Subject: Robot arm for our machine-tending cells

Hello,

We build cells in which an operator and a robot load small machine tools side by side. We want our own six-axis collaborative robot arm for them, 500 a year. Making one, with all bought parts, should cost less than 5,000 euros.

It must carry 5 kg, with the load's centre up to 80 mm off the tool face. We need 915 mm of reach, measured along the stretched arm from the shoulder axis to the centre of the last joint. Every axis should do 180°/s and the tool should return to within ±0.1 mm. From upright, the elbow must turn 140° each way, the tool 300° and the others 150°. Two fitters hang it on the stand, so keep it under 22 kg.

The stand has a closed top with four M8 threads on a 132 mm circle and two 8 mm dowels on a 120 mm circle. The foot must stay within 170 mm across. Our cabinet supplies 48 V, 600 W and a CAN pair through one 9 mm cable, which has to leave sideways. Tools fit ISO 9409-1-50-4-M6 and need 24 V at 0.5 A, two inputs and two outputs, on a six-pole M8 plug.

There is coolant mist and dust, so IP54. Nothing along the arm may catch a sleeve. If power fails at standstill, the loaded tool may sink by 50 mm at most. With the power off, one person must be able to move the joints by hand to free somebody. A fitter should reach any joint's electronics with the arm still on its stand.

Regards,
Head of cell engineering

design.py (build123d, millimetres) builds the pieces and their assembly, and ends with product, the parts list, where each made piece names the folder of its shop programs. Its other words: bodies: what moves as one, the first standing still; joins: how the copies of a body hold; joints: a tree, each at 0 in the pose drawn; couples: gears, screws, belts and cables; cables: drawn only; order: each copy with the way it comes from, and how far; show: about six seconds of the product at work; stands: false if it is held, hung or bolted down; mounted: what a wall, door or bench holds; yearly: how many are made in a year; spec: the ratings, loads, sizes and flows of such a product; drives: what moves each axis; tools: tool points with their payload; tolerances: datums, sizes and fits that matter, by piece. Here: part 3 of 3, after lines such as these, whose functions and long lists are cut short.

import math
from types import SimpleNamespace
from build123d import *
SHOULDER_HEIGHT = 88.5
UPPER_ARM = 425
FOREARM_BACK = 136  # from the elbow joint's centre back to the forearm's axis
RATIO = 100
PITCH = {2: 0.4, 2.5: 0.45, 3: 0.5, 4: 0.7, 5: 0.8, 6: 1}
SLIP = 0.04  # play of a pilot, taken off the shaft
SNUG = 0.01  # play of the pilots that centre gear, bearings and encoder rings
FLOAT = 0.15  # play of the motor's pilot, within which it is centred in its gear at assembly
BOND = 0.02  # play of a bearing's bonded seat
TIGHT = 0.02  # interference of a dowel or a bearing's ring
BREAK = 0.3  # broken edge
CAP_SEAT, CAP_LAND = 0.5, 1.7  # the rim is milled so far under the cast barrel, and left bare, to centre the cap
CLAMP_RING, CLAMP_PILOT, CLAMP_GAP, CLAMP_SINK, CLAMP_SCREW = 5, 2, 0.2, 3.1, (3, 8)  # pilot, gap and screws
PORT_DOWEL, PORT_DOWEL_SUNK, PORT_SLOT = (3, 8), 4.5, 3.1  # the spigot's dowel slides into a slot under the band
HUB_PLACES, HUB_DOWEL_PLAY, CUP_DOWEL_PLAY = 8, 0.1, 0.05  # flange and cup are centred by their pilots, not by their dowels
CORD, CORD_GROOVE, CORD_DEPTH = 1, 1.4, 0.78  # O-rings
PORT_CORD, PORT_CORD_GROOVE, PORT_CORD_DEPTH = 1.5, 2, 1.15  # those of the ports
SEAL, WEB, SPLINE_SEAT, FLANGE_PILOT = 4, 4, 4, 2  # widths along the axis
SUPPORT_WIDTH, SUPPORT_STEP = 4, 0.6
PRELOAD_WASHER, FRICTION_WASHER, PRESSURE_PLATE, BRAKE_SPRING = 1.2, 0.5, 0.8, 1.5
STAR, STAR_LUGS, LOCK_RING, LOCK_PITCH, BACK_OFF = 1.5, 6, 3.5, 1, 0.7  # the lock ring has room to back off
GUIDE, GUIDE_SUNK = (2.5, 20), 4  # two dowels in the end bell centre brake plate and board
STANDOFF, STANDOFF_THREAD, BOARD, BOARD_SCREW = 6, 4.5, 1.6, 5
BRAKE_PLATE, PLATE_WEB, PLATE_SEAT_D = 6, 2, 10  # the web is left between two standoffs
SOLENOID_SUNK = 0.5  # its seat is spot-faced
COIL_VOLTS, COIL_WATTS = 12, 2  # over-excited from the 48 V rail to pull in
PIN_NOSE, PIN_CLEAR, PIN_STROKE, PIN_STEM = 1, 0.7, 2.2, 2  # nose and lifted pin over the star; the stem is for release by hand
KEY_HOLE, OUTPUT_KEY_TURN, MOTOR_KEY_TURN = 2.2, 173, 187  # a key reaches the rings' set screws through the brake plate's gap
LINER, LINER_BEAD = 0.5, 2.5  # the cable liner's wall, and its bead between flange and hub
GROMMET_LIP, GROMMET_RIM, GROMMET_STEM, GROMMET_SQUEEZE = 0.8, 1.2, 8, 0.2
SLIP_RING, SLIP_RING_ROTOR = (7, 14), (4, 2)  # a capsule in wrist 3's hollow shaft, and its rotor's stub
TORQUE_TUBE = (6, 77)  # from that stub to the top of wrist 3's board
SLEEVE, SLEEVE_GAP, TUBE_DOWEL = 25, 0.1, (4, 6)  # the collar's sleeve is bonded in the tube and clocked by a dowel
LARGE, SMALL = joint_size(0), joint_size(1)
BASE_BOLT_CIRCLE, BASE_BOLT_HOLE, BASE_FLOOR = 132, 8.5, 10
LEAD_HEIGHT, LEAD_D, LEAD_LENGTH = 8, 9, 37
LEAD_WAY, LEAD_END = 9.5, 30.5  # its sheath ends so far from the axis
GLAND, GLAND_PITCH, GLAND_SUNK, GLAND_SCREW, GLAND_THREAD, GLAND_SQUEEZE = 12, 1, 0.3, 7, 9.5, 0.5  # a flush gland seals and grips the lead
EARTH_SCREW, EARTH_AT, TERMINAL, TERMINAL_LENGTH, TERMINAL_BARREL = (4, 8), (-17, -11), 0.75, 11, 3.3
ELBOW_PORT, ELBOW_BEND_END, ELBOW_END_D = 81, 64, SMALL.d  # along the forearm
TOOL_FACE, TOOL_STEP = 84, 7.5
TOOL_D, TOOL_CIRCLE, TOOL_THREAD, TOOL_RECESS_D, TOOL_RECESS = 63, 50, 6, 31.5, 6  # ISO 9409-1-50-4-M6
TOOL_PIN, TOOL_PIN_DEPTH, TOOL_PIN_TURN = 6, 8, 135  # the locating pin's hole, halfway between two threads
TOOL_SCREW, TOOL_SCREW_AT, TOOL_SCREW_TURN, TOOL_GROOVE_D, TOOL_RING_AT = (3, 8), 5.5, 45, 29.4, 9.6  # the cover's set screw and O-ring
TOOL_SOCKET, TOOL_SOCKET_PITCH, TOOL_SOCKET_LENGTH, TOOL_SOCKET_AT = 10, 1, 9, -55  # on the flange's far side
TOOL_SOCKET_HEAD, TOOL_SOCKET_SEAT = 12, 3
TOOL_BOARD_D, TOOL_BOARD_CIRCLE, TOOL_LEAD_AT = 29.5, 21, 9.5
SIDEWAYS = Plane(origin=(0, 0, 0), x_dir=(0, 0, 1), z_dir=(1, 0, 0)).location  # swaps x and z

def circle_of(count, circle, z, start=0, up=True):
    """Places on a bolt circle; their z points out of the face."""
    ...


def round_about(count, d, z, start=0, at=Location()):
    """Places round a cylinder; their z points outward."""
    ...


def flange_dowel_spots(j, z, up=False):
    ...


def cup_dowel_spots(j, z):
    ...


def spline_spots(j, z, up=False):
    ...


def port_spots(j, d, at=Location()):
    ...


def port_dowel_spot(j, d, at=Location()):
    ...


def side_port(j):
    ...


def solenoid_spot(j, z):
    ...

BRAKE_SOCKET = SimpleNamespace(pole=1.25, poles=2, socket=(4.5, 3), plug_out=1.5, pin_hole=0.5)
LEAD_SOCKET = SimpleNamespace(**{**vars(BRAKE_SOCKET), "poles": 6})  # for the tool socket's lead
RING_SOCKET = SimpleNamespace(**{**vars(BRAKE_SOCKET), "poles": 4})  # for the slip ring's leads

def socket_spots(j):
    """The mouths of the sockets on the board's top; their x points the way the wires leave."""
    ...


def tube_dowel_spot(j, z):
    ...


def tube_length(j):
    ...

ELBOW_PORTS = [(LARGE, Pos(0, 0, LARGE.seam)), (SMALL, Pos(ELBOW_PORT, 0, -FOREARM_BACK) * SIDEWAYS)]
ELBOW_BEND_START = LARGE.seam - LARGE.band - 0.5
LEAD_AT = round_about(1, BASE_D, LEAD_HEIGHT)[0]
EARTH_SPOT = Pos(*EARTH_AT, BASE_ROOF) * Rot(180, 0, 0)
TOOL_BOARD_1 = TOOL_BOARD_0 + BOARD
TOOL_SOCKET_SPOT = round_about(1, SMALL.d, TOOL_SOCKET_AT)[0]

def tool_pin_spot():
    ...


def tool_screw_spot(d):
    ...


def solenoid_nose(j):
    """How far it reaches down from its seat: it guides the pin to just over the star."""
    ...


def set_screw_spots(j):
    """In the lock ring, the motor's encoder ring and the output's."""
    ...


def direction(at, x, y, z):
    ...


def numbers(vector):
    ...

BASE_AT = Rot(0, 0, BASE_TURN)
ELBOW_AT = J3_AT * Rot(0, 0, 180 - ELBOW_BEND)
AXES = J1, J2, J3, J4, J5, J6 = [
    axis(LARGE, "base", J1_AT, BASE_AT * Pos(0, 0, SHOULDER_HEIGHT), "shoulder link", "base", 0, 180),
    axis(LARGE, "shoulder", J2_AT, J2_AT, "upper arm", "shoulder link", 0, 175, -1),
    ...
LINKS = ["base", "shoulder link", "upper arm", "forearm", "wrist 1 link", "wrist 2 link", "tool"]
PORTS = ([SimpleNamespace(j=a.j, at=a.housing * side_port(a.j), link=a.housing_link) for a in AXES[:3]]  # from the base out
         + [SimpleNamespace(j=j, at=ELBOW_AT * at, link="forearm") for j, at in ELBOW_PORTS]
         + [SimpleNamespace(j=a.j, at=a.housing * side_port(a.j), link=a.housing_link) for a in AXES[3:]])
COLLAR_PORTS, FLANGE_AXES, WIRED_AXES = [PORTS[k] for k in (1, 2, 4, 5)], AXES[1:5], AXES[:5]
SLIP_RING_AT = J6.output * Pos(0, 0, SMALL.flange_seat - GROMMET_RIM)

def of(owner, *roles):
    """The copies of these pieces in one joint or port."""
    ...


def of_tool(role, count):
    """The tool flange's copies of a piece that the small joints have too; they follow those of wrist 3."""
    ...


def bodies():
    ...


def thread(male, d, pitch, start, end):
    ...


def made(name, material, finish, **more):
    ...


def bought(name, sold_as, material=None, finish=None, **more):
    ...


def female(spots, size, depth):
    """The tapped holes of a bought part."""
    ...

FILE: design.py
def joint_pieces(j):
    n, size, (grub, grub_length) = j.name, j.bell_screw[0], j.set_screw
    motor = f"frameless servo motor, stator {j.stator_d} x {j.stack}, rotor bore {j.rotor_bore}, 48 V, {j.motor_torque} N m at 3,000 rpm, wound to order with a fifth fewer turns"
    gear = f"strain wave reducer, cup component set {j.gear}, large bore, {RATIO} to 1, {j.gear_torque} N m"
    roller = "crossed roller bearing {} x {} x {}, split outer ring, {} kN".format(*j.roller, j.roller_load)
    ball, support = "thin section bearing {} x {} x {}, radial, shielded, C4".format(*j.ball), f"thin section bearing {j.hollow_d} x {j.support_d} x {SUPPORT_WIDTH}, radial, sealed, C4"
    solenoid = (f"tubular pull solenoid {j.solenoid[0]} x {j.solenoid[1]}, 48 V for 50 ms to pull {j.pin_pull} N at stroke {PIN_STROKE}, {COIL_VOLTS} V {COIL_WATTS} W to hold, "
                f"brake pin {j.pin_d} with a {j.pin_spring} N spring and a release knob")
    harness, power = (f"latching connector, {kind}, pitch {j.pole}, {'20' if j is LARGE else '8'} A" for kind in ("2 power poles and a signal pair", "3 poles"))
    entries = [
        made(f"{n} housing", "aluminium A356", "#d2d2d6 paint"),
        made(f"{n} cap", "PC-ABS", "#2a44c8 plastic"),
        made(f"{n} cap gasket", "foam", "black foam"),
        made(f"{n} seam band", "LDPE", "#c4c4c8 plastic", flexible=True),
        made(f"{n} seam ring", "felt", "black felt"),
        made(f"{n} collar", "aluminium 6061-T6", "aluminium"),
        made(f"{n} output flange", "aluminium 6061-T6", "aluminium"),
        made(f"{n} bearing clamp ring", "aluminium 6061-T6", "aluminium"),
        made(f"{n} output hub", "steel C45", "steel"),
        made(f"{n} hollow shaft", "aluminium 7075-T6", "aluminium"),
        made(f"{n} stator carrier", "aluminium 6061-T6", "aluminium"),
        made(f"{n} end bell", "aluminium 6061-T6", "aluminium"),
        made(f"{n} motor shaft", "alloy steel 42CrMo4", "steel", threads=[thread(True, j.ball[0], LOCK_PITCH, j.thread_0, j.thread_1)]),
        made(f"{n} brake spacer", "steel C45", "steel"),
        made(f"{n} pressure plate", "spring steel", "steel"),
        made(f"{n} brake star", "spring steel", "steel"),
        made(f"{n} lock ring", "steel C45", "steel", threads=[thread(False, j.ball[0], LOCK_PITCH, 0, LOCK_RING)]),
        made(f"{n} brake plate", "aluminium 5052-H32", "aluminium"),
        made(f"{n} drive board", "FR4", "green"),
        bought(f"{n} stator", motor, "laminated silicon steel", "steel", grams=j.motor_grams[0]),
        bought(f"{n} stator windings", motor, "copper, potted", "copper", grams=j.motor_grams[1]),
        bought(f"{n} rotor", motor, "steel ring with neodymium magnets", "nickel", grams=j.motor_grams[2]),
        bought(f"{n} circular spline", gear, "cast iron", "grey steel", grams=j.gear_grams[0], threads=female(spline_spots(j, j.spline, up=True), j.spline_screw[0], j.spline)),
        bought(f"{n} flexspline", gear, "alloy steel", "bright steel", grams=j.gear_grams[1]),
        bought(f"{n} wave generator", gear, "bearing steel", "bright steel", grams=j.gear_grams[2]),
        bought(f"{n} crossed roller outer ring", roller, "bearing steel", "ground steel", grams=j.roller_grams[0]),
        bought(f"{n} crossed roller inner ring", roller, "bearing steel", "ground steel", grams=j.roller_grams[1]),
        *(bought(f"{n} {role} {ring} ring", sold_as, "bearing steel", "ground steel") for role, sold_as in (("motor bearing", ball), ("support bearing", support)) for ring in ("outer", "inner")),
        bought(f"{n} output seal", f"rotary shaft seal {j.land_d} x {j.land_d + 10} x {SEAL}, type G, nbr", "rubber", "black rubber"),
        bought(f"{n} motor seal", f"rotary shaft seal {j.ball[0]} x {j.motor_seal_d} x {SEAL}, type G, fkm", "rubber", "black rubber"),
        bought(f"{n} port O-ring", f"O-ring {j.port_seal_d - 3} x {PORT_CORD}, nbr", "rubber", "black rubber"),
        bought(f"{n} clamp O-ring", f"O-ring {j.roller[1] - 1} x {CORD}, nbr", "rubber", "black rubber"),
        bought(f"{n} hub O-ring", f"O-ring {j.roller[0] - 2} x {CORD}, nbr", "rubber", "black rubber"),
        bought(f"{n} cable liner", f"thin-wall PTFE tube, bore {j.hollow_bore - 2 * LINER:g}, cut to length and beaded", "PTFE", "white plastic"),
        bought(f"{n} preload washer", f"wave spring washer for a {j.ball[1]} mm bearing, {j.preload_force} N", "spring steel", "bright steel", flexible=True),
        bought(f"{n} brake wave spring", f"wave spring washer for {j.ball[0]} mm shaft, {j.brake_waves} waves of {j.brake_sheet}, free height {j.brake_free}, {j.brake_force} N at {j.spring_height:g}",
               "spring steel", "bright steel", flexible=True),
        bought(f"{n} friction washer", f"sintered bronze friction washer {j.ball[0]} x {j.lock_d} x {FRICTION_WASHER}, a pair slips at {j.brake_slip} N m", "sintered bronze", "bronze"),
        bought(f"{n} brake solenoid", solenoid, "zinc steel", "zinc steel", threads=[thread(True, *j.solenoid_thread, 0, -solenoid_nose(j))]),
        bought(f"{n} brake pin", solenoid, "hardened steel", "steel"),
        bought(f"{n} motor encoder ring", f"magnetic encoder ring {j.lock_d} on a hub, bore {j.code_bore}, one track, incremental", "stainless steel 430", "black steel",
               threads=female(round_about(1, j.lock_d, j.motor_key, MOTOR_KEY_TURN), grub, (j.lock_d - j.code_bore) / 2)),
        bought(f"{n} output encoder ring", f"magnetic encoder ring {j.code_d:g} on a hub, bore {j.hollow_d}, master and nonius track, absolute 17 bit", "stainless steel 430", "black steel",
               threads=female(set_screw_spots(j)[2:], grub, grub_length)),
        bought(f"{n} encoder reader", "magnetic encoder reader chip for one or two tracks, SPI, 3.3 V", "epoxy", "black plastic"),
        bought(f"{n} board grommet", f"split grommet for 3 wires of {j.wire}, hole {j.board_hole}, panel {BOARD}, silicone", "rubber", "black rubber"),
        bought(f"{n} port grommet", f"split slot grommet for 3 wires of {j.wire}, slot {j.notch}, panel {BRAKE_PLATE}, silicone", "rubber", "black rubber"),
        bought(f"{n} thermal pad", f"thermal pad {j.pad[2]} x {j.pad[3]} x {j.board_0 - j.plate_1 + 0.5:g}, 6 W/mK, self-adhesive", "silicone", "pink rubber"),
        bought(f"{n} standoff", f"male-female hexagon standoff M{size} x {STANDOFF} + {STANDOFF}, {size + 2.5} across flats, brass", "brass", "brass",
               threads=[thread(True, size, PITCH[size], -1.5 * PITCH[size], -STANDOFF), thread(False, size, PITCH[size], STANDOFF, STANDOFF - STANDOFF_THREAD)]),
        *(bought(f"{n} {role} {half}", f"{sold_as}, {half}", "PA6-GF30", colour) for half in ("socket", "plug")
          for role, sold_as, colour in (("harness", harness, "black plastic"), ("motor", power, "white plastic"), ("brake", "latching connector, 2 poles, pitch 1.25, 1 A", "white plastic"))),
        bought(f"{n} port screw", "ISO10642 M{}x{}".format(*j.port_screw)),
        bought(f"{n} set screw", "ISO4026 M{}x{}".format(*j.set_screw)),
        *(bought(f"{n} {role} dowel", "ISO2338 {}x{}".format(*dowel)) for role, dowel in (("port", PORT_DOWEL), ("carrier", j.dowel), ("hub", j.hub_dowel), ("board", GUIDE), ("tube", TUBE_DOWEL))),
        *(bought(f"{n} {role}", "ISO4762 M{}x{}".format(*screw)) for role, screw in (
            ("flange screw", j.flange_screw), ("clamp screw, thread lock", CLAMP_SCREW), ("flexspline screw", j.cup_screw), ("spline screw", j.spline_screw),
            ("wave generator screw", j.cam_screw), ("end bell screw", j.bell_screw), ("motor screw", j.tie_screw), ("board screw", (size, BOARD_SCREW)))),
    ]
    return {name: entry for one in entries for name, entry in one.items()}


def fit(d, z, size, **more):
    return {"at": [0, 0, z], "d": d, "size": size, **more}


def fit_at(spot, d, size, **more):
    """A hole's size, taken a little way in from its mouth."""
    return {"at": numbers((spot * Pos(0, 0, -2)).position), "d": d, "size": size, **more}


def on_face(d, z):
    """A point of a flat face, beside its holes and notches."""
    return numbers(circle_of(1, d, z, 280)[0].position)


def level(d, z, within):
    return {"at": on_face(d, z), "place": within}


def port_fits(j, at):
    return [fit_at(at, j.spigot_d, "H7"), fit_at(at * Pos(0, 0, -j.port_step_at), j.port_seal_d, "H8", ra=1.6)]


def spigot_fits(j, face):
    """With the port's bore they squeeze the O-ring by 17 to 22%."""
    return [fit(j.spigot_d - SLIP, face - 2, "h7"), fit(j.port_seal_d - SLIP, face - j.port_step_at - BREAK, "h8"), fit(j.port_groove_d, face - j.port_ring_at, "h9")]


def neck_fits(j, lift=0):
    """Pilot, seal land and dowel holes of base, output flange and tool flange."""
    dowels = [fit_at(spot, j.hub_dowel[0] + HUB_DOWEL_PLAY, "H7", position=0.04) for spot in flange_dowel_spots(j, j.flange_seat + lift)]
    return [fit(j.roller[0] - SLIP, j.roller_0 + 1 + lift, "h7"), fit(j.land_d, j.front + lift, "h9", ra=0.8), *dowels]


def neck_datums(j, lift=0):
    return [[j.roller[0] / 2 + 2, 0, j.roller_0 + lift], [(j.roller[0] - SLIP) / 2, 0, j.roller_0 + 1 + lift]]


GENERAL = {"general": "ISO 2768-mK"}


def tolerances(j):
    """The wave generator must run true within 0.02. Centring the motor at assembly takes out every fit that stands still; what turns is left:
    the cam's play on the nose, 0.008, the nose against the journals, which are ground in one holding, 0.004, and the bearing's inner ring, 0.005.
    The levels from the front bearing's seat to the solenoid's, with the bought parts between, move the lifted pin by 0.6 at worst."""
    n, journal, bore = j.name, j.ball[0] + TIGHT, j.stator_d + 0.05
    dowels = [fit_at(spot, j.hub_dowel[0] - TIGHT, "H7", position=0.02) for spot in flange_dowel_spots(j, j.hub_0) + cup_dowel_spots(j, j.hub_1)]
    ring, shoulder = (j.ball[0] + j.inner_ring_d) / 2, (j.ball[1] + j.outer_ring_d) / 2
    return {
        f"{n} housing": {"datums": [[j.roller[1] / 2 - 0.8, 0, j.roller_1], [j.roller[1] / 2, 0, j.roller_1 - 3]],
                         "features": [fit(j.roller[1], j.roller_1 - 3, "H7", ra=0.8), fit(j.spline_d, j.spline_1 - 2, "H6", position=0.02), fit(j.web_bore, j.spline_1 + 2, "H7", position=0.02),
                                      *port_fits(j, side_port(j)), {"at": [0, j.cap_seat_d / 2, j.rim - CAP_LAND / 2], "size": "h10"}]},
        f"{n} collar": {**GENERAL, "features": [*spigot_fits(j, 0), fit(j.tube_seat - 2 * SLEEVE_GAP, j.collar + 3, "h8")]},
        f"{n} output flange": {**GENERAL, "datums": neck_datums(j), "features": [*spigot_fits(j, j.seam), *neck_fits(j)]},
        f"{n} bearing clamp ring": {**GENERAL, "features": [fit(j.roller[1] - SLIP, j.front + 1, "h8"), fit(j.land_d + 10, j.front, "H8")]},
        f"{n} stator carrier": {**GENERAL, "datums": [on_face(j.carrier_d - 2, j.web_1), [(j.web_bore - FLOAT) / 2, 0, j.spline_1 + 2]],
                                "features": [fit(j.web_bore - FLOAT, j.spline_1 + 2, "h8"), fit(j.ball[1] + BOND, j.front_ball + 2, "JS6", position=0.02, ra=0.8), fit(bore, j.carrier_1 - 1, "H7"),
                                             fit(j.motor_seal_d, j.carrier_0 + 2, "H8"), level(shoulder, j.front_ball, 0.03), level(j.bell_circle, j.carrier_1, 0.03)]},
        f"{n} end bell": {**GENERAL, "datums": [on_face(j.bell_circle, j.carrier_1), [(bore - SNUG) / 2, 0, j.carrier_1 - 0.6]],
                          "features": [fit(j.ball[1] + SNUG, j.rear_ball + 2, "H6", ra=0.8), fit(bore - SNUG, j.carrier_1 - 0.6, "js6"), level(j.bell_circle, j.bell_1, 0.03),
                                       level(j.ball[1] + 4, j.bell_lip, 0.05), level(shoulder, j.preload + PRELOAD_WASHER, 0.05)]},
        f"{n} motor shaft": {**GENERAL, "datums": [on_face(j.cam_circle, j.shaft_0), [journal / 2, 0, j.front_ball + 2]],
                             "features": [fit(j.ball[0] - 1 - SNUG, j.shaft_0 + 1, "js5", position=0.008), fit(journal, j.front_ball + 2, "h5"), fit(journal, j.rear_ball + 2, "h5"),
                                          fit(j.support_d - TIGHT, j.support_0 + 2, "H6"), fit(j.code_bore - SNUG, j.shaft_1 - 0.4, "h7"), fit(j.rotor_bore - SLIP, j.stack_0, "h8"),
                                          level(ring, j.front_ball + j.ball[2], 0.03), level(journal + 0.5, j.rear_ball, 0.03)]},
        f"{n} brake spacer": {**GENERAL, "datums": [on_face(ring, j.preload)], "features": [fit(j.ball[0] + 0.2, j.preload + 1, "H9"), level(ring, j.spacer_1, 0.04)]},
        f"{n} brake plate": {**GENERAL, "datums": [on_face(j.bell_circle, 0)],
                             "features": [{"at": [j.solenoid[0] / 2 - 1, j.pin_r, BRAKE_PLATE - SOLENOID_SUNK], "place": 0.05}]},
        f"{n} output hub": {**GENERAL, "features": [fit(j.roller[0] - SNUG, j.roller_1 - 2, "js6", ra=0.8), fit(j.hollow_d, j.hub_1 - 2, "H6"),
                                                    fit(j.roller[0] - SNUG - 2 * CORD_DEPTH, j.roller_1 - 4, "h9"), *dowels]},
        f"{n} hollow shaft": {**GENERAL, "features": [fit(j.hollow_d - SNUG, j.hub_1, "js6"), fit(j.hollow_d - SNUG, j.support_0 + 2, "h6", ra=0.8)]},
    }

def joint_joins(a):
    pairs = [("stator", "stator carrier", "glue"), ("rotor", "motor shaft", "glue"),
             ("thermal pad", "brake plate", "glue"), ("cap gasket", "cap", "glue"),  # both are self-adhesive
             ("motor bearing inner ring", "motor shaft", "press"), ("support bearing outer ring", "motor shaft", "press"),
             ("carrier dowel", "stator carrier", "press"), ("hub dowel", "output hub", "press"), ("board dowel", "end bell", "press"),
             ("board grommet", "drive board", "press"), ("port grommet", "brake plate", "press"),
             ("motor seal", "stator carrier", "press"), ("output seal", "bearing clamp ring", "press"),  # a seal's rim and lip are drawn as fitted, without their oversize
             ("encoder reader", "drive board", "solder"), ("cap", "housing", "snap"), *((f"{role} socket", "drive board", "solder") for role in ("harness", "motor", "brake"))]
    joins = [[copy, *of(a, holder), how] for role, holder, how in pairs for copy in of(a, role)]
    joins += [[of(a, "motor bearing outer ring")[0], *of(a, "stator carrier"), "glue"]]  # the front one takes the wave generator's thrust both ways
    # A plug is pushed in and held by its own latch
    return joins + [[plug, socket, "press"] for role in ("harness", "motor", "brake") for plug, socket in zip(of(a, f"{role} plug"), of(a, f"{role} socket"))]


FLANGE_PORTS = {a.name: PORTS[k] for a, k in zip(FLANGE_AXES, (0, 3, 6, 7))}
SPIGOTS = [*((port, of(port, "collar")[0]) for port in COLLAR_PORTS), *((FLANGE_PORTS[a.name], of(a, "output flange")[0]) for a in FLANGE_AXES)]


def axis_joints(a):
    inner, outer = sorted((a.housing_link, a.output_link), key=LINKS.index)
    line = {"at": numbers(a.housing.position), "axis": numbers(direction(a.housing, 0, 0, a.sense))}
    return [{"name": a.name, "type": "hinge", "on": inner, "moves": outer, **line, "range": [-a.swing - a.drawn, a.swing - a.drawn]},
            {"name": f"{a.name} rotor", "type": "hinge", "on": a.housing_link, "moves": f"{a.name} rotor", **line},
            {"name": f"{a.name} brake", "type": "slide", "on": a.housing_link, "moves": f"{a.name} brake pin", "at": numbers((a.housing * solenoid_spot(a.j, a.j.solenoid_0)[0]).position),
             "axis": numbers(direction(a.housing, 0, 0, -1)), "range": [0, PIN_STROKE], "holds_by": of(a, "brake solenoid", "brake pin")}]


def gearing(a):
    housing_turns = LINKS.index(a.housing_link) > LINKS.index(a.output_link)
    return {"follows": f"{a.name} rotor", "drive": a.name, "ratio": RATIO if housing_turns else -RATIO, "between": of(a, "wave generator", "flexspline"), "unit": True}


# ---------------------------------------------------------------- order of assembly
def put(copies, at=None, travel=0):
    """A step along the z of a place: from its +z side or, with a negative travel, from its -z side."""
    way = {"from": numbers(direction(at, 0, 0, math.copysign(1, travel))), "travel": abs(travel)} if travel else {}
    return {"put": [copies] if isinstance(copies, str) else copies, **way}


def built(name, steps, at=None, travel=0):
    return [{"group": name, "steps": steps}, put(f"@{name}", at, travel)]


def stretched(copies):
    return {"put": copies, "in_place": "opened"}


def plugged(a, copy, socket):
    spot = a.housing * socket_spots(a.j)[socket]
    return {"put": [copy], "path": [numbers(direction(spot, 0.6 * a.j.socket[0] + 0.5, 0, 0)), numbers(direction(spot, 0, 0, 40))]}


def motor_steps(a):
    j, at = a.j, a.housing
    bearings = [list(rings) for rings in zip(of(a, "motor bearing outer ring"), of(a, "motor bearing inner ring"))]
    plates, washers = of(a, "pressure plate"), of(a, "friction washer")
    rotor = [put(of(a, "motor shaft")), put(of(a, "rotor"), at, 50), put(bearings[1], at, 40), put(of(a, "support bearing outer ring", "support bearing inner ring"), at, 20)]
    stack = [of(a, "preload washer"), of(a, "end bell"), of(a, "end bell screw"), of(a, "brake spacer"),
             plates[0], washers[0], of(a, "brake star"), washers[1], plates[1], *of(a, "brake wave spring"), of(a, "lock ring")]
    return [put(of(a, "stator carrier")), put(bearings[0], at, 45), put(of(a, "carrier dowel"), at, -20), put(of(a, "stator", "stator windings"), at, 40),
            *built(f"{a.name} motor rotor", rotor, at, 60), put(of(a, "motor seal"), at, -15), *(put(copies, at, 35) for copies in stack),
            put(of(a, "set screw")[0], at * set_screw_spots(j)[0], 40), put(of(a, "board dowel"), at, 30), put(of(a, "wave generator"), at, -20), put(of(a, "wave generator screw"), at, -25)]


def encoder_steps(a):
    """A gauge on the upper standoffs sets each ring to its gap under the reader; then its screw clamps it."""
    screws, spots = of(a, "set screw"), set_screw_spots(a.j)
    return [step for k, ring in ((2, "output"), (1, "motor")) for step in (put(of(a, f"{ring} encoder ring"), a.housing, 30), put(screws[k], a.housing * spots[k], 45))]


def spigot_steps(port):
    return [put(of(port, "port dowel"), port.at * port_dowel_spot(port.j, port.j.d)[0], 20), stretched(of(port, "port O-ring"))]


def centring_steps(a):
    """The wave generator has no coupling, so the motor floats on its seat until the gear has centred it."""
    centred = ("centre the motor: with the joint upright and these screws slack, turn its shaft ten turns each way, until a dial gauge "
               "on the end bell shows under 0.02 of wobble; then tighten crosswise in three stages while it turns")
    return [*built(f"{a.name} motor", motor_steps(a), a.housing, 100), {**put(of(a, "motor screw"), a.housing, 85), "note": centred}]


def module_steps(a):
    """One joint, up to its board. The flexspline is meshed while it is round, guided by the output bearing; the wave generator goes in last, turning slowly."""
    at, dowels, standoffs = a.housing, of(a, "hub dowel"), of(a, "standoff")
    output = [put(of(a, "output hub")), stretched(of(a, "hub O-ring")), put(of(a, "crossed roller outer ring", "crossed roller inner ring"), at, -30), put(dowels[:2], at, -15), put(dowels[2:], at, 15),
              put(of(a, "flexspline"), at, 20), put(of(a, "hollow shaft"), at, 50), put(of(a, "flexspline screw"), at, 100), put(of(a, "cable liner"), at, -120)]
    clamp = [put(of(a, "bearing clamp ring")), put(of(a, "output seal"), at, 15), put(of(a, "clamp O-ring"), at, 15)]
    board = [put(of(a, "drive board")), put(of(a, "encoder reader"), at, -10), put(of(a, "harness socket", "motor socket", "brake socket"), at, 15)]
    plate = [put(of(a, "brake plate")), put(of(a, "port grommet"), at * SIDEWAYS, 15)]
    brake = [put(standoffs[:4], at, 35), *built(f"{a.name} brake plate", plate, at, 35), put(standoffs[4:], at, 35), put(of(a, "brake solenoid", "brake pin"), at, 35)]
    steps = [put(of(a, "housing")), put(of(a, "circular spline"), at, -70), put(of(a, "spline screw"), at, 90),
             *built(f"{a.name} output", output, at, -120), *built(f"{a.name} clamp ring", clamp, at, -20), put(of(a, "clamp screw, thread lock"), at, -20),
             *centring_steps(a), *brake, *encoder_steps(a), put(of(a, "thermal pad"), at, 35),
             *built(f"{a.name} board", board, at, 35), put(of(a, "board screw"), at, 35), plugged(a, *of(a, "motor plug"), "motor"), plugged(a, *of(a, "brake plug"), "brake")]
    if a.name in FLANGE_PORTS:
        flange = [put(of(a, "output flange")), *spigot_steps(FLANGE_PORTS[a.name]), put(of(a, "seam ring"), at, 20)]
        steps += [*built(f"{a.name} flange", flange, at, -20), put(of(a, "flange screw"), at, -40)]
    return steps


def port_steps(port):
    # The band waits on the neighbour's barrel or tube, and is then slid over the screws into its groove
    return [*(put(copy, port.at * spot, 15) for copy, spot in zip(of(port, "port screw"), port_spots(port.j, port.j.d))), stretched(of(port, "seam band"))]


def tube_steps(tube, ports):
    """Each collar is pushed to its shoulder and pinned; then the bond cures."""
    def steps(port):
        return put(of(port, "collar"), port.at, -40), put(of(port, "tube dowel"), port.at * tube_dowel_spot(port.j, 0)[0], 20), *spigot_steps(port)

    return [put(tube), *(step for port in ports for step in steps(port))]


def tool_steps():
    """Both plugs go on while the cover is still out. The slip ring's coiled leads close up as it goes in, and half a turn of it lays the socket's lead across the board."""
    at = J6.output
    flange = [put("Tool flange-1"), put(of(J6, "seam ring"), at, 20), put("Tool socket-1", at * TOOL_SOCKET_SPOT, 25)]
    board = [put("Tool board-1"), put(["Tool harness socket-1", "Tool lead socket-1"], at, 15)]
    cover = [put("Tool cover-1"), stretched(["Tool cover O-ring-1"]), put(of_tool("standoff", 2), at, 20), *built("tool board", board, at, 20), put(of_tool("board screw", 2), at, 20),
             put("Tool harness plug-1", at, 20), put("Tool lead plug-1", at * TOOL_SOCKET_SPOT, -20)]
    slip_ring = [put("Slip ring bush-1"), put(["Slip ring case-1", "Slip ring rotor-1"], at, 20), put("Torque tube-1", at, 20)]
    return [*built("tool flange", flange, at, -30), put(of(J6, "flange screw"), at, -60), *built("slip ring", slip_ring, at, -140),
            *built("tool cover", cover, at, -45), put("Tool cover screw-1", at * tool_screw_spot(SMALL.d)[0], 30)]


def order():
    def module(a, at=None, travel=0):
        return built(f"{a.name} joint", module_steps(a), at, travel)

    # The lead is threaded first; its crimped contacts are then latched into the plug, at the base joint's board.
    base = [put("Base-1"), put("Supply lead-1", BASE_AT * LEAD_AT, 60), put(["Gland seal-1", "Gland screw-1"], BASE_AT * LEAD_AT, 60),
            put("Earth terminal-1", BASE_AT, -35), put("Earth screw-1", BASE_AT, -45), put(of(J1, "seam ring"), BASE_AT, 20)]
    steps = [*module(J2), *built("upper arm tube", tube_steps("Upper arm tube-1", PORTS[1:3]), PORTS[1].at, 30), *port_steps(PORTS[1]),
             *module(J1, PORTS[0].at, -30), *port_steps(PORTS[0]),
             *built("base", base, BASE_AT, -30), put(of(J1, "flange screw"), BASE_AT, -50),
             put("Base cover-1", BASE_AT, -15), put([f"Base cover screw-{n + 1}" for n in range(4)], BASE_AT, -15),
             *module(J3, PORTS[2].at, -30), *port_steps(PORTS[2]), put("Elbow-1", PORTS[3].at, -30), *port_steps(PORTS[3]),
             *built("forearm tube", tube_steps("Forearm tube-1", PORTS[4:6]), PORTS[4].at, 30), *port_steps(PORTS[4])]
    for a, port in zip(AXES[3:], PORTS[5:]):
        steps += [*module(a, port.at, -30), *port_steps(port)]
    steps += tool_steps()
    # A cap is hooked on at its low side and pressed home at the port, with about 100 N; a blade in its notch frees it.
    for a in AXES:
        steps += [*(plugged(a, plug, socket) for plug, socket in zip(of(a, "harness plug"), ("port", "shaft"))), stretched(of(a, "board grommet") or ["Torque tube grommet-1"]),
                  *built(f"{a.name} cap", [put(of(a, "cap")), stretched(of(a, "cap gasket"))], a.housing, 70)]
    return steps


# ---------------------------------------------------------------- cables
PORT_BEND, THIN_WIRE, RING_WIRE, THIN_BEND, EARTH_WIRE = 20, 0.9, 0.8, 3, 2.4
LOOP_DOWN, LOOP_FALL, BASE_LOOP, TOOL_LOOP = 7, 5, 26, 10.5  # a service loop begins so far under the flange's seat and falls so far; radii in base and tool flange
WIRE_GAP = 0.2
HARNESS_COLOURS, PHASE_COLOURS = ("red", "grey", "black"), ("red", "white", "black")


def station(link, at, point, way, pitch, across=(0, 1, 0)):
    """A place that wires pass side by side, in a frame of their link."""
    return SimpleNamespace(link=link, point=(at * Pos(*point)).position, way=direction(at, *way), across=direction(at, *across), pitch=pitch)


def backward(stations):
    return [SimpleNamespace(**{**vars(s), "way": -s.way}) for s in reversed(stations)]


def side_by_side(d, colours, stations):
    return [{"d": d, "finish": f"{colour} plastic",
             "through": [[s.link, numbers(s.point + s.across * s.pitch * (k - (len(colours) - 1) / 2)), numbers(s.way)] for s in stations]} for k, colour in enumerate(colours)]


def from_plug(a, at, x, down_at):
    """Out of a plug on the board and round a bend, downward."""
    j = a.j
    height = j.board_1 + j.socket[1] / 2
    return [station(a.housing_link, at, (x + j.plug_out, 0, height), (1, 0, 0), j.pole), station(a.housing_link, at, (down_at, 0, height - j.wire_bend), (0, 0, -1), j.pole)]


def port_way(a):
    """From the port's plug through the slits of its grommet, and down past the motor."""
    j = a.j
    return [*from_plug(a, a.housing, socket_spots(j)["port"].position.X, j.wire_x), station(a.housing_link, a.housing, (j.wire_x, 0, PORT_BEND), (0, 0, -1), j.pole)]


def tube_way(a):
    """On from there, out of the port along its axis."""
    return [*port_way(a), station(a.housing_link, a.housing, (a.j.wire_x + PORT_BEND, 0, 0), (1, 0, 0), a.j.pole)]


def service_loop(link, at, top, bottom, radius, bend, pitch):
    """The wires come down the axis, swing out to a coil of a turn and a fifth, and come back under themselves, heading +x."""
    swing = (radius ** 2 - bend ** 2) / (2 * radius)
    meet = math.degrees(math.atan2(swing, bend))
    arcs = ((bend, swing), swing, -90, meet, 3), ((0, 0), radius, meet, 540 - meet, 8), ((-bend, swing), swing, 180 - meet, 270, 3)  # centre, radius, from, to, steps
    slope = (top - bottom) / sum(r * math.radians(end - start) for _, r, start, end, _ in arcs)
    stations, z = [station(link, at, (0, 0, top + bend), (0, 0, -1), pitch, (0, -1, 0)), station(link, at, (bend, 0, top), (1, 0, 0), pitch, (0, -1, 0))], top
    for centre, r, start, end, steps in arcs:
        for k in range(1, steps + 1):
            z -= slope * r * math.radians(end - start) / steps
            stations.append(station(link, at * Pos(*centre, z) * Rot(0, 0, start + (end - start) * k / steps), (r, 0, 0), (0, 1, -slope), pitch, (1, 0, 0)))
    return stations


def flange_loop(a, radius, bottom):
    return service_loop(a.output_link, a.output, a.j.flange_seat - LOOP_DOWN, bottom, radius, a.j.wire_bend, a.j.wire + WIRE_GAP)


def shaft_way(a, onward):
    """From the board's grommet through the hollow shaft, and on. Nothing grips the wires again before the next joint's port."""
    j = a.j
    top = from_plug(a, a.housing * Rot(0, 0, 90), socket_spots(j)["shaft"].position.Y, 0)
    middle = station(a.housing_link, a.housing, (0, 0, 0), (0, 0, -1), j.pole)
    middle.across = (top[-1].across + onward[0].across).normalized()
    return [*top, middle, *onward]


def motor_leads(a):
    j, at = a.j, a.housing * Rot(0, 0, 180)
    rim, z = j.stator_d / 2 - j.winding_rim, j.stack_0 + j.stack + j.winding / 2
    return side_by_side(j.lead, PHASE_COLOURS, [*from_plug(a, at, socket_spots(j)["port"].position.X, j.wire_x),
                                         station(a.housing_link, at, (j.wire_x, 0, z + j.wire_x - rim), (0, 0, -1), j.pole), station(a.housing_link, at, (rim, 0, z), (-1, 0, 0), j.pole)])


def brake_leads(a):
    at, kind = a.housing * socket_spots(a.j)["brake"] * Pos(BRAKE_SOCKET.plug_out, 0, BRAKE_SOCKET.socket[1] / 2), BRAKE_SOCKET
    return side_by_side(THIN_WIRE, ("red", "black"), [station(a.housing_link, at, (0, 0, 0), (1, 0, 0), kind.pole), station(a.housing_link, at, (4.5, -4, 0), (0, -1, 0), kind.pole, (1, 0, 0))])


def earth_lead():
    """It drops inside the service loop, and passes under it."""
    terminal, low = station("base", BASE_AT * EARTH_SPOT, (TERMINAL_LENGTH, 0, TERMINAL_BARREL / 2), (1, 0, 0), 0), LEAD_HEIGHT - LARGE.wire - WIRE_GAP
    return side_by_side(EARTH_WIRE, ["green"], [terminal, *(station("base", BASE_AT, (x, y, low), (1, 0, 0), 0) for x, y in ((16, -5), (LEAD_END, 0)))])


def slip_ring_leads():
    """The rotor's run up the torque tube to wrist 3's board; the case's lie coiled over the tool board."""
    pitch, plug = RING_WIRE + WIRE_GAP, TOOL_BOARD_1 + RING_SOCKET.socket[0] + RING_SOCKET.plug_out
    at, height, close = J6.housing * Rot(0, 0, 90), SMALL.board_1 + SMALL.socket[1] / 2, 1.5 * RING_WIRE
    upper = [from_plug(J6, at, socket_spots(SMALL)["shaft"].position.Y, 0)[0],
             station(J6.housing_link, at, (-THIN_BEND, 0, height), (1, 0, 0), close), station(J6.housing_link, at, (0, 0, height - THIN_BEND), (0, 0, -1), close),
             station(J6.housing_link, SLIP_RING_AT, (0, 0, SLIP_RING[1] + SLIP_RING_ROTOR[1]), (0, 0, -1), close, (-1, 0, 0))]
    power = [SimpleNamespace(**{**vars(s), "pitch": 2 * s.pitch}) for s in upper]
    signal = [SimpleNamespace(**{**vars(s), "pitch": RING_WIRE}) for s in upper]
    lower = [*service_loop("tool", J6.output, SMALL.flange_seat - GROMMET_RIM - THIN_BEND, plug + THIN_BEND, TOOL_LOOP, THIN_BEND, pitch),
             station("tool", J6.output, (0, 0, plug), (0, 0, -1), RING_SOCKET.pole, (0, -1, 0))]
    return [*side_by_side(RING_WIRE, ("red", "black"), power), *side_by_side(RING_WIRE, ("white", "blue"), signal), *side_by_side(RING_WIRE, ("red", "black", "white", "blue"), lower)]


def tool_leads():
    """Out of the plug, back over it, round the slip ring's plug and into the way to the tool socket."""
    x, z, pitch = -TOOL_LEAD_AT - LEAD_SOCKET.plug_out, TOOL_BOARD_1 + LEAD_SOCKET.socket[1] / 2, LEAD_SOCKET.pole
    over, close = z + 2 * THIN_BEND, THIN_WIRE + WIRE_GAP
    way = (((x, 0, z), (-1, 0, 0), pitch), ((x - THIN_BEND, 0.3, z + THIN_BEND), (0, 0.2, 1), close), ((x, 1.8, over), (1, 0.4, 0), close), ((0, 5.5, over), (1, 0, 0), close),
           ((SMALL.flange_pocket / 2, 0, TOOL_SOCKET_AT + 1), (1, -0.1, -0.15), close), ((SMALL.d / 2 - TOOL_SOCKET_SEAT - TOOL_SOCKET_LENGTH, 0, TOOL_SOCKET_AT), (1, 0, 0), close))
    return side_by_side(THIN_WIRE, ("blue", "grey", "white", "pink", "black", "brown"), [station("tool", J6.output, *place) for place in way])


def harness():
    def looped(a, onward):
        bottom = a.j.flange_seat - LOOP_DOWN - LOOP_FALL
        past_gear = station(a.output_link, a.output, (a.j.web_1 + 2, 0, bottom - WIRE_GAP), (1, 0, -0.1), a.j.wire + WIRE_GAP, (0, -1, 0))
        return shaft_way(a, [*flange_loop(a, a.j.wire_loop, bottom), past_gear, *backward(port_way(onward))])

    in_base = [*flange_loop(J1, BASE_LOOP, LEAD_HEIGHT - SHOULDER_HEIGHT), station("base", BASE_AT, (LEAD_END, 0, LEAD_HEIGHT), (1, 0, 0), LARGE.wire + WIRE_GAP, (0, -1, 0))]
    in_tube = station("upper arm", J2.housing, (UPPER_ARM / 2, 0, 0), (1, 0, 0), LARGE.pole, (0, 0, 1))
    # The forearm's thinner wires are built up with sleeving where the elbow's grommet grips them
    in_elbow = [station("forearm", ELBOW_AT, (0, 0, ELBOW_BEND_START), (0, 0, -1), LARGE.pole), station("forearm", ELBOW_AT, (ELBOW_BEND_END, 0, -FOREARM_BACK), (1, 0, 0), SMALL.pole)]
    large = [shaft_way(J1, in_base), looped(J2, J1), [*tube_way(J2), in_tube, *backward(tube_way(J3))]]
    small = [shaft_way(J3, in_elbow + backward(tube_way(J4))), looped(J4, J5), looped(J5, J6)]
    return [wire for j, sections in ((LARGE, large), (SMALL, small)) for stations in sections for wire in side_by_side(j.wire, HARNESS_COLOURS, stations)]


def pose(*angles):
    return {a.name: angle - a.drawn for a, angle in zip(AXES, angles)}


GLAND_SOLD_AS = f"flush cable gland M{GLAND} x {GLAND_PITCH}, pressure screw and seal, for a cable of {LEAD_D}, IP65"
SLIP_RING_SOLD_AS = "capsule slip ring {} x {}, 4 ways, gold on gold, 60 V 2 A, with leads".format(*SLIP_RING)

product = {
    "name": "Six-axis collaborative robot arm",
    "yearly": 500,
    "pieces": {
        **made("Base", "aluminium 6061-T6", "black anodised"),
        **made("Base cover", "stainless steel 304", "stainless steel"),
        **bought("Base cover screw", "ISO7380 M2.5x5"),
        **bought("Supply lead", f"robot cable, 3 cores of 1.5 mm2 and a screened pair, 300 V 16 A, sheath {LEAD_D}", "PUR", "black plastic"),
        **bought("Gland screw", GLAND_SOLD_AS, "brass", "blackened steel", threads=[thread(True, GLAND, GLAND_PITCH, 0, -GLAND_SCREW)]),
        **bought("Gland seal", GLAND_SOLD_AS, "rubber", "black rubber"),
        **bought("Earth terminal", f"crimp ring terminal M{EARTH_SCREW[0]}, 0.5-1.5 mm2", "copper", "nickel"),
        **bought("Earth screw", "ISO4762 M{}x{}".format(*EARTH_SCREW)),
        **made("Upper arm tube", "aluminium 6061-T6", "aluminium"),
        **made("Elbow", "aluminium A356", "#d2d2d6 paint"),
        **made("Forearm tube", "aluminium 6061-T6", "aluminium"),
        **made("Tool flange", "aluminium 6061-T6", "aluminium"),
        **made("Tool cover", "aluminium 6061-T6", "aluminium"),
        **bought("Tool socket", f"flush M8 panel socket, 6 poles, 30 V 1.5 A, sealed, M{TOOL_SOCKET} x {TOOL_SOCKET_PITCH}, with wires", "brass", "nickel",
                 threads=[thread(True, TOOL_SOCKET, TOOL_SOCKET_PITCH, 0, -TOOL_SOCKET_LENGTH)]),
        **made("Tool board", "FR4", "green"),
        **bought("Slip ring case", SLIP_RING_SOLD_AS, "PA6-GF30", "black plastic"),
        **bought("Slip ring rotor", SLIP_RING_SOLD_AS, "brass", "brass"),
        **bought("Slip ring bush", f"flanged rubber bush {SLIP_RING[0]} x {SMALL.hollow_bore - 2 * LINER:g} x {GROMMET_STEM}, silicone", "rubber", "black rubber"),
        **bought("Torque tube", f"glass-fibre tube {TORQUE_TUBE[0]} x {SLIP_RING_ROTOR[0]}, cut to length", "glass-fibre epoxy", "black plastic"),
        **bought("Torque tube grommet", f"split grommet for a tube of {TORQUE_TUBE[0]}, hole {SMALL.board_hole}, panel {BOARD}, silicone", "rubber", "black rubber"),
        **bought("Tool harness socket", f"latching connector, 4 poles, pitch {RING_SOCKET.pole}, 1 A, upright socket", "PA6-GF30", "white plastic"),
        **bought("Tool harness plug", f"latching connector, 4 poles, pitch {RING_SOCKET.pole}, 1 A, plug", "PA6-GF30", "white plastic"),
        **bought("Tool lead socket", f"latching connector, 6 poles, pitch {LEAD_SOCKET.pole}, 1 A, socket", "PA6-GF30", "white plastic"),
        **bought("Tool lead plug", f"latching connector, 6 poles, pitch {LEAD_SOCKET.pole}, 1 A, plug", "PA6-GF30", "white plastic"),
        **bought("Tool cover O-ring", f"O-ring {TOOL_RECESS_D - 2:g} x {CORD}, nbr", "rubber", "black rubber"),
        **bought("Tool cover screw", "ISO4026 M{}x{}".format(*TOOL_SCREW)),
        **joint_pieces(LARGE),
        **joint_pieces(SMALL),
    },
    "bodies": bodies(),
    "joins": [  # the socket screws are of class 12.9 and set with thread lock, which also seals through holes; the motor's seat has a liquid gasket
        *(join for a in AXES for join in joint_joins(a)),
        *([*of(port, "port dowel"), spigot, "press"] for port, spigot in SPIGOTS),
        *([*of(port, "collar"), tube, "glue"] for port, tube in zip(COLLAR_PORTS, ["Upper arm tube-1"] * 2 + ["Forearm tube-1"] * 2)),
        *([*of(port, "tube dowel", "collar"), "press"] for port in COLLAR_PORTS),
        ["Supply lead-1", "Gland seal-1", "press"],
        *([f"Tool {role} socket-1", "Tool board-1", "solder"] for role in ("harness", "lead")),
        *([f"Tool {role} plug-1", f"Tool {role} socket-1", "press"] for role in ("harness", "lead")),
        ["Slip ring bush-1", *of(J6, "cable liner"), "press"], ["Slip ring case-1", "Slip ring bush-1", "press"],
        ["Torque tube-1", "Slip ring rotor-1", "glue"], ["Torque tube-1", "Torque tube grommet-1", "press"], ["Torque tube grommet-1", *of(J6, "drive board"), "press"],
    ],
    # The axes have no hard stops: the drives keep the ranges by the absolute encoders on the outputs, and store the turn that wrist 3 is in.
    # The controller checks each path against a model of the links and the stand, as the wrist can reach the base when the elbow is folded beyond 145 degrees,
    # and wrist 3 and the tool can reach the forearm.
    "joints": [joint for a in AXES for joint in axis_joints(a)],
    "couples": [gearing(a) for a in AXES],
    # The top speed is 3,000 rpm at the motor, which is wound to reach it at rated torque too; board and supply are still to be tested there.
    # Rated is the gear's largest mean torque; its catalogue torque, 67 and 7.8 N m, is the mean over a work cycle at which it lasts its rated life.
    # The brakes slip at 180 and 20 N m: 1.7 and 1.9 times the worst load of weight and payload, and under the gears' momentary peaks of 284 and 54 N m.
    "drives": [{"joint": a.name, "by": of(a, "stator", "rotor"), "rated": a.j.rated, "peak": a.j.peak, "speed": 180, "brake": True} for a in AXES],
    # The 5 kg hold at full reach with their centre up to 80 mm off the tool face.
    "tools": [{"on": "Tool flange-1", "at": numbers((J6.output * Pos(0, 0, -TOOL_FACE)).position), "payload_kg": 5}],
    # Rails. 48 V: 600 W supply in the control box, behind an electronic breaker of 12.5 A lasting and 20 A peak; the controller plans moves within that.
    #   12 V, 0.15 A: a step-down converter on each drive board, for its gate drivers. 3.3 V, 0.1 A: a converter on each board, for controller, CAN and readers.
    #   24 V, 0.6 A: a switched, current-limited converter on the tool board, behind a 1 A fuse.
    # Stops. On the guard input the drives stop and hold; the rail stays on, and with it encoders, CAN and tool. On the two-channel stop button they slow the arm;
    #   then the box opens the rail and empties it through its braking resistor, in 12 ms. Under 34 V each 12 V converter locks out, which kills its bridge and drops its brake pin.
    # Harness. Seven sections chain supply lead, J1 to J6 and tool board: red +48 V, black 0 V, grey the screened CAN pair, which ends in 120 ohms on the tool board.
    #   The lead's cores are 1.5 mm2, those on to J3 2.5 mm2 and those beyond 1 mm2: loose torsion-rated cores and pair, 0.05 strands in FEP, with a served screen.
    #   The lead's earth core and screen end on the base's earth screw.
    #   A joint's turn spreads from its board's grommet to the next port's: through the shaft and a service loop that winds like a clock spring, or for J3 along the forearm.
    #   That is 420 mm at J1, 490 at J2, 550 at J3 and 330 at J4 and J5, and 1% of shear at most. Wrist 3 twists no wire: a slip ring takes the tool's 0.35 A and the CAN pair across.
    #   The large boards pass +48 V on in a plane, either way, and bear what the breaker lets through. Each small board has a 7 A slow fuse at its inlet,
    #   ahead of its 8 A copper and plugs; wrist 1's carries most, 3 x 1.9 A for the motors at rated power and 0.35 A for the tool.
    # Motors. Each has a three-phase MOSFET bridge on its joint's board and three leads to the motor socket; 11.5 A rated and 19 A peak in J1 to J3, 2.4 and 6.3 A in J4 to J6, all rms.
    #   Shunts in two of the leads read up to 29 A and 9.7 A either way.
    # Brakes. Each solenoid, 72 ohms, has two leads to the brake socket, a diode and two low-side switches in series: the controller's and the lock-out's.
    #   To release, one joint after the other backs its star's lug off the pin, gives the coil the full 48 V, 0.67 A, for 50 ms, and then chops it to a fifth; a watchdog ends a pulse that hangs.
    # Encoders. Two reader chips under each board face the motor's and the output's ring and reach the controller by SPI tracks.
    # Tool. Six wires join tool board and tool socket: +24 V, two switched outputs, two inputs and 0 V.
    "cables": [*harness(), *earth_lead(), *slip_ring_leads(), *tool_leads(), *(lead for a in AXES for lead in motor_leads(a) + brake_leads(a))],
    "order": order(),
    "show": [
        {"move": pose(-50, 30, 85, 20, 60, 0), "seconds": 1.2},
        {"move": pose(-50, 48, 85, 10, 60, 90), "seconds": 0.7},
        {"move": pose(-50, 15, 70, 30, 40, 90), "seconds": 0.7},
        {"move": pose(135, 15, 70, -45, -60, -180), "seconds": 1.7},
        {"move": pose(135, 50, 80, -45, -90, -180), "seconds": 0.7},
        {"move": {a.name: 0 for a in AXES}, "seconds": 1.4},
    ],
    "stands": False,
    "mounted": ["Base-1"],
    "tolerances": {
        **tolerances(LARGE),
        **tolerances(SMALL),
        "Base": {**GENERAL, "datums": neck_datums(LARGE, SHOULDER_HEIGHT), "features": neck_fits(LARGE, SHOULDER_HEIGHT)},
        **{tube: {**GENERAL, "features": [fit(j.tube_seat, z, "H9") for z in (3, tube_length(j) - 3)]} for tube, j in (("Upper arm tube", LARGE), ("Forearm tube", SMALL))},
        "Elbow": {"features": [feature for j, at in ELBOW_PORTS for feature in port_fits(j, at)]},
        "Tool flange": {**GENERAL, "datums": neck_datums(SMALL), "features": [fit(TOOL_RECESS_D, 3 - TOOL_FACE, "H7"), fit(TOOL_D, 3 - TOOL_FACE, "h8"),
                                                                                         *(fit_at(spot, TOOL_PIN, "H7", position=0.04) for spot in tool_pin_spot()), *neck_fits(SMALL)]},  # ISO 9409-1
        "Tool cover": {**GENERAL, "features": [fit(TOOL_RECESS_D - SLIP, 2, "h8"), fit(TOOL_RECESS_D - SLIP - 2 * CORD_DEPTH, TOOL_RING_AT, "h9")]},
    },
    "spec": {
        "grams": 19000,
        "volts": 48, "watts": 600, "ip": 54,
        "mates": [["Tool flange-1", f"PCD {TOOL_CIRCLE}"], ["Base-1", f"PCD {BASE_BOLT_CIRCLE}"]],
    },
}
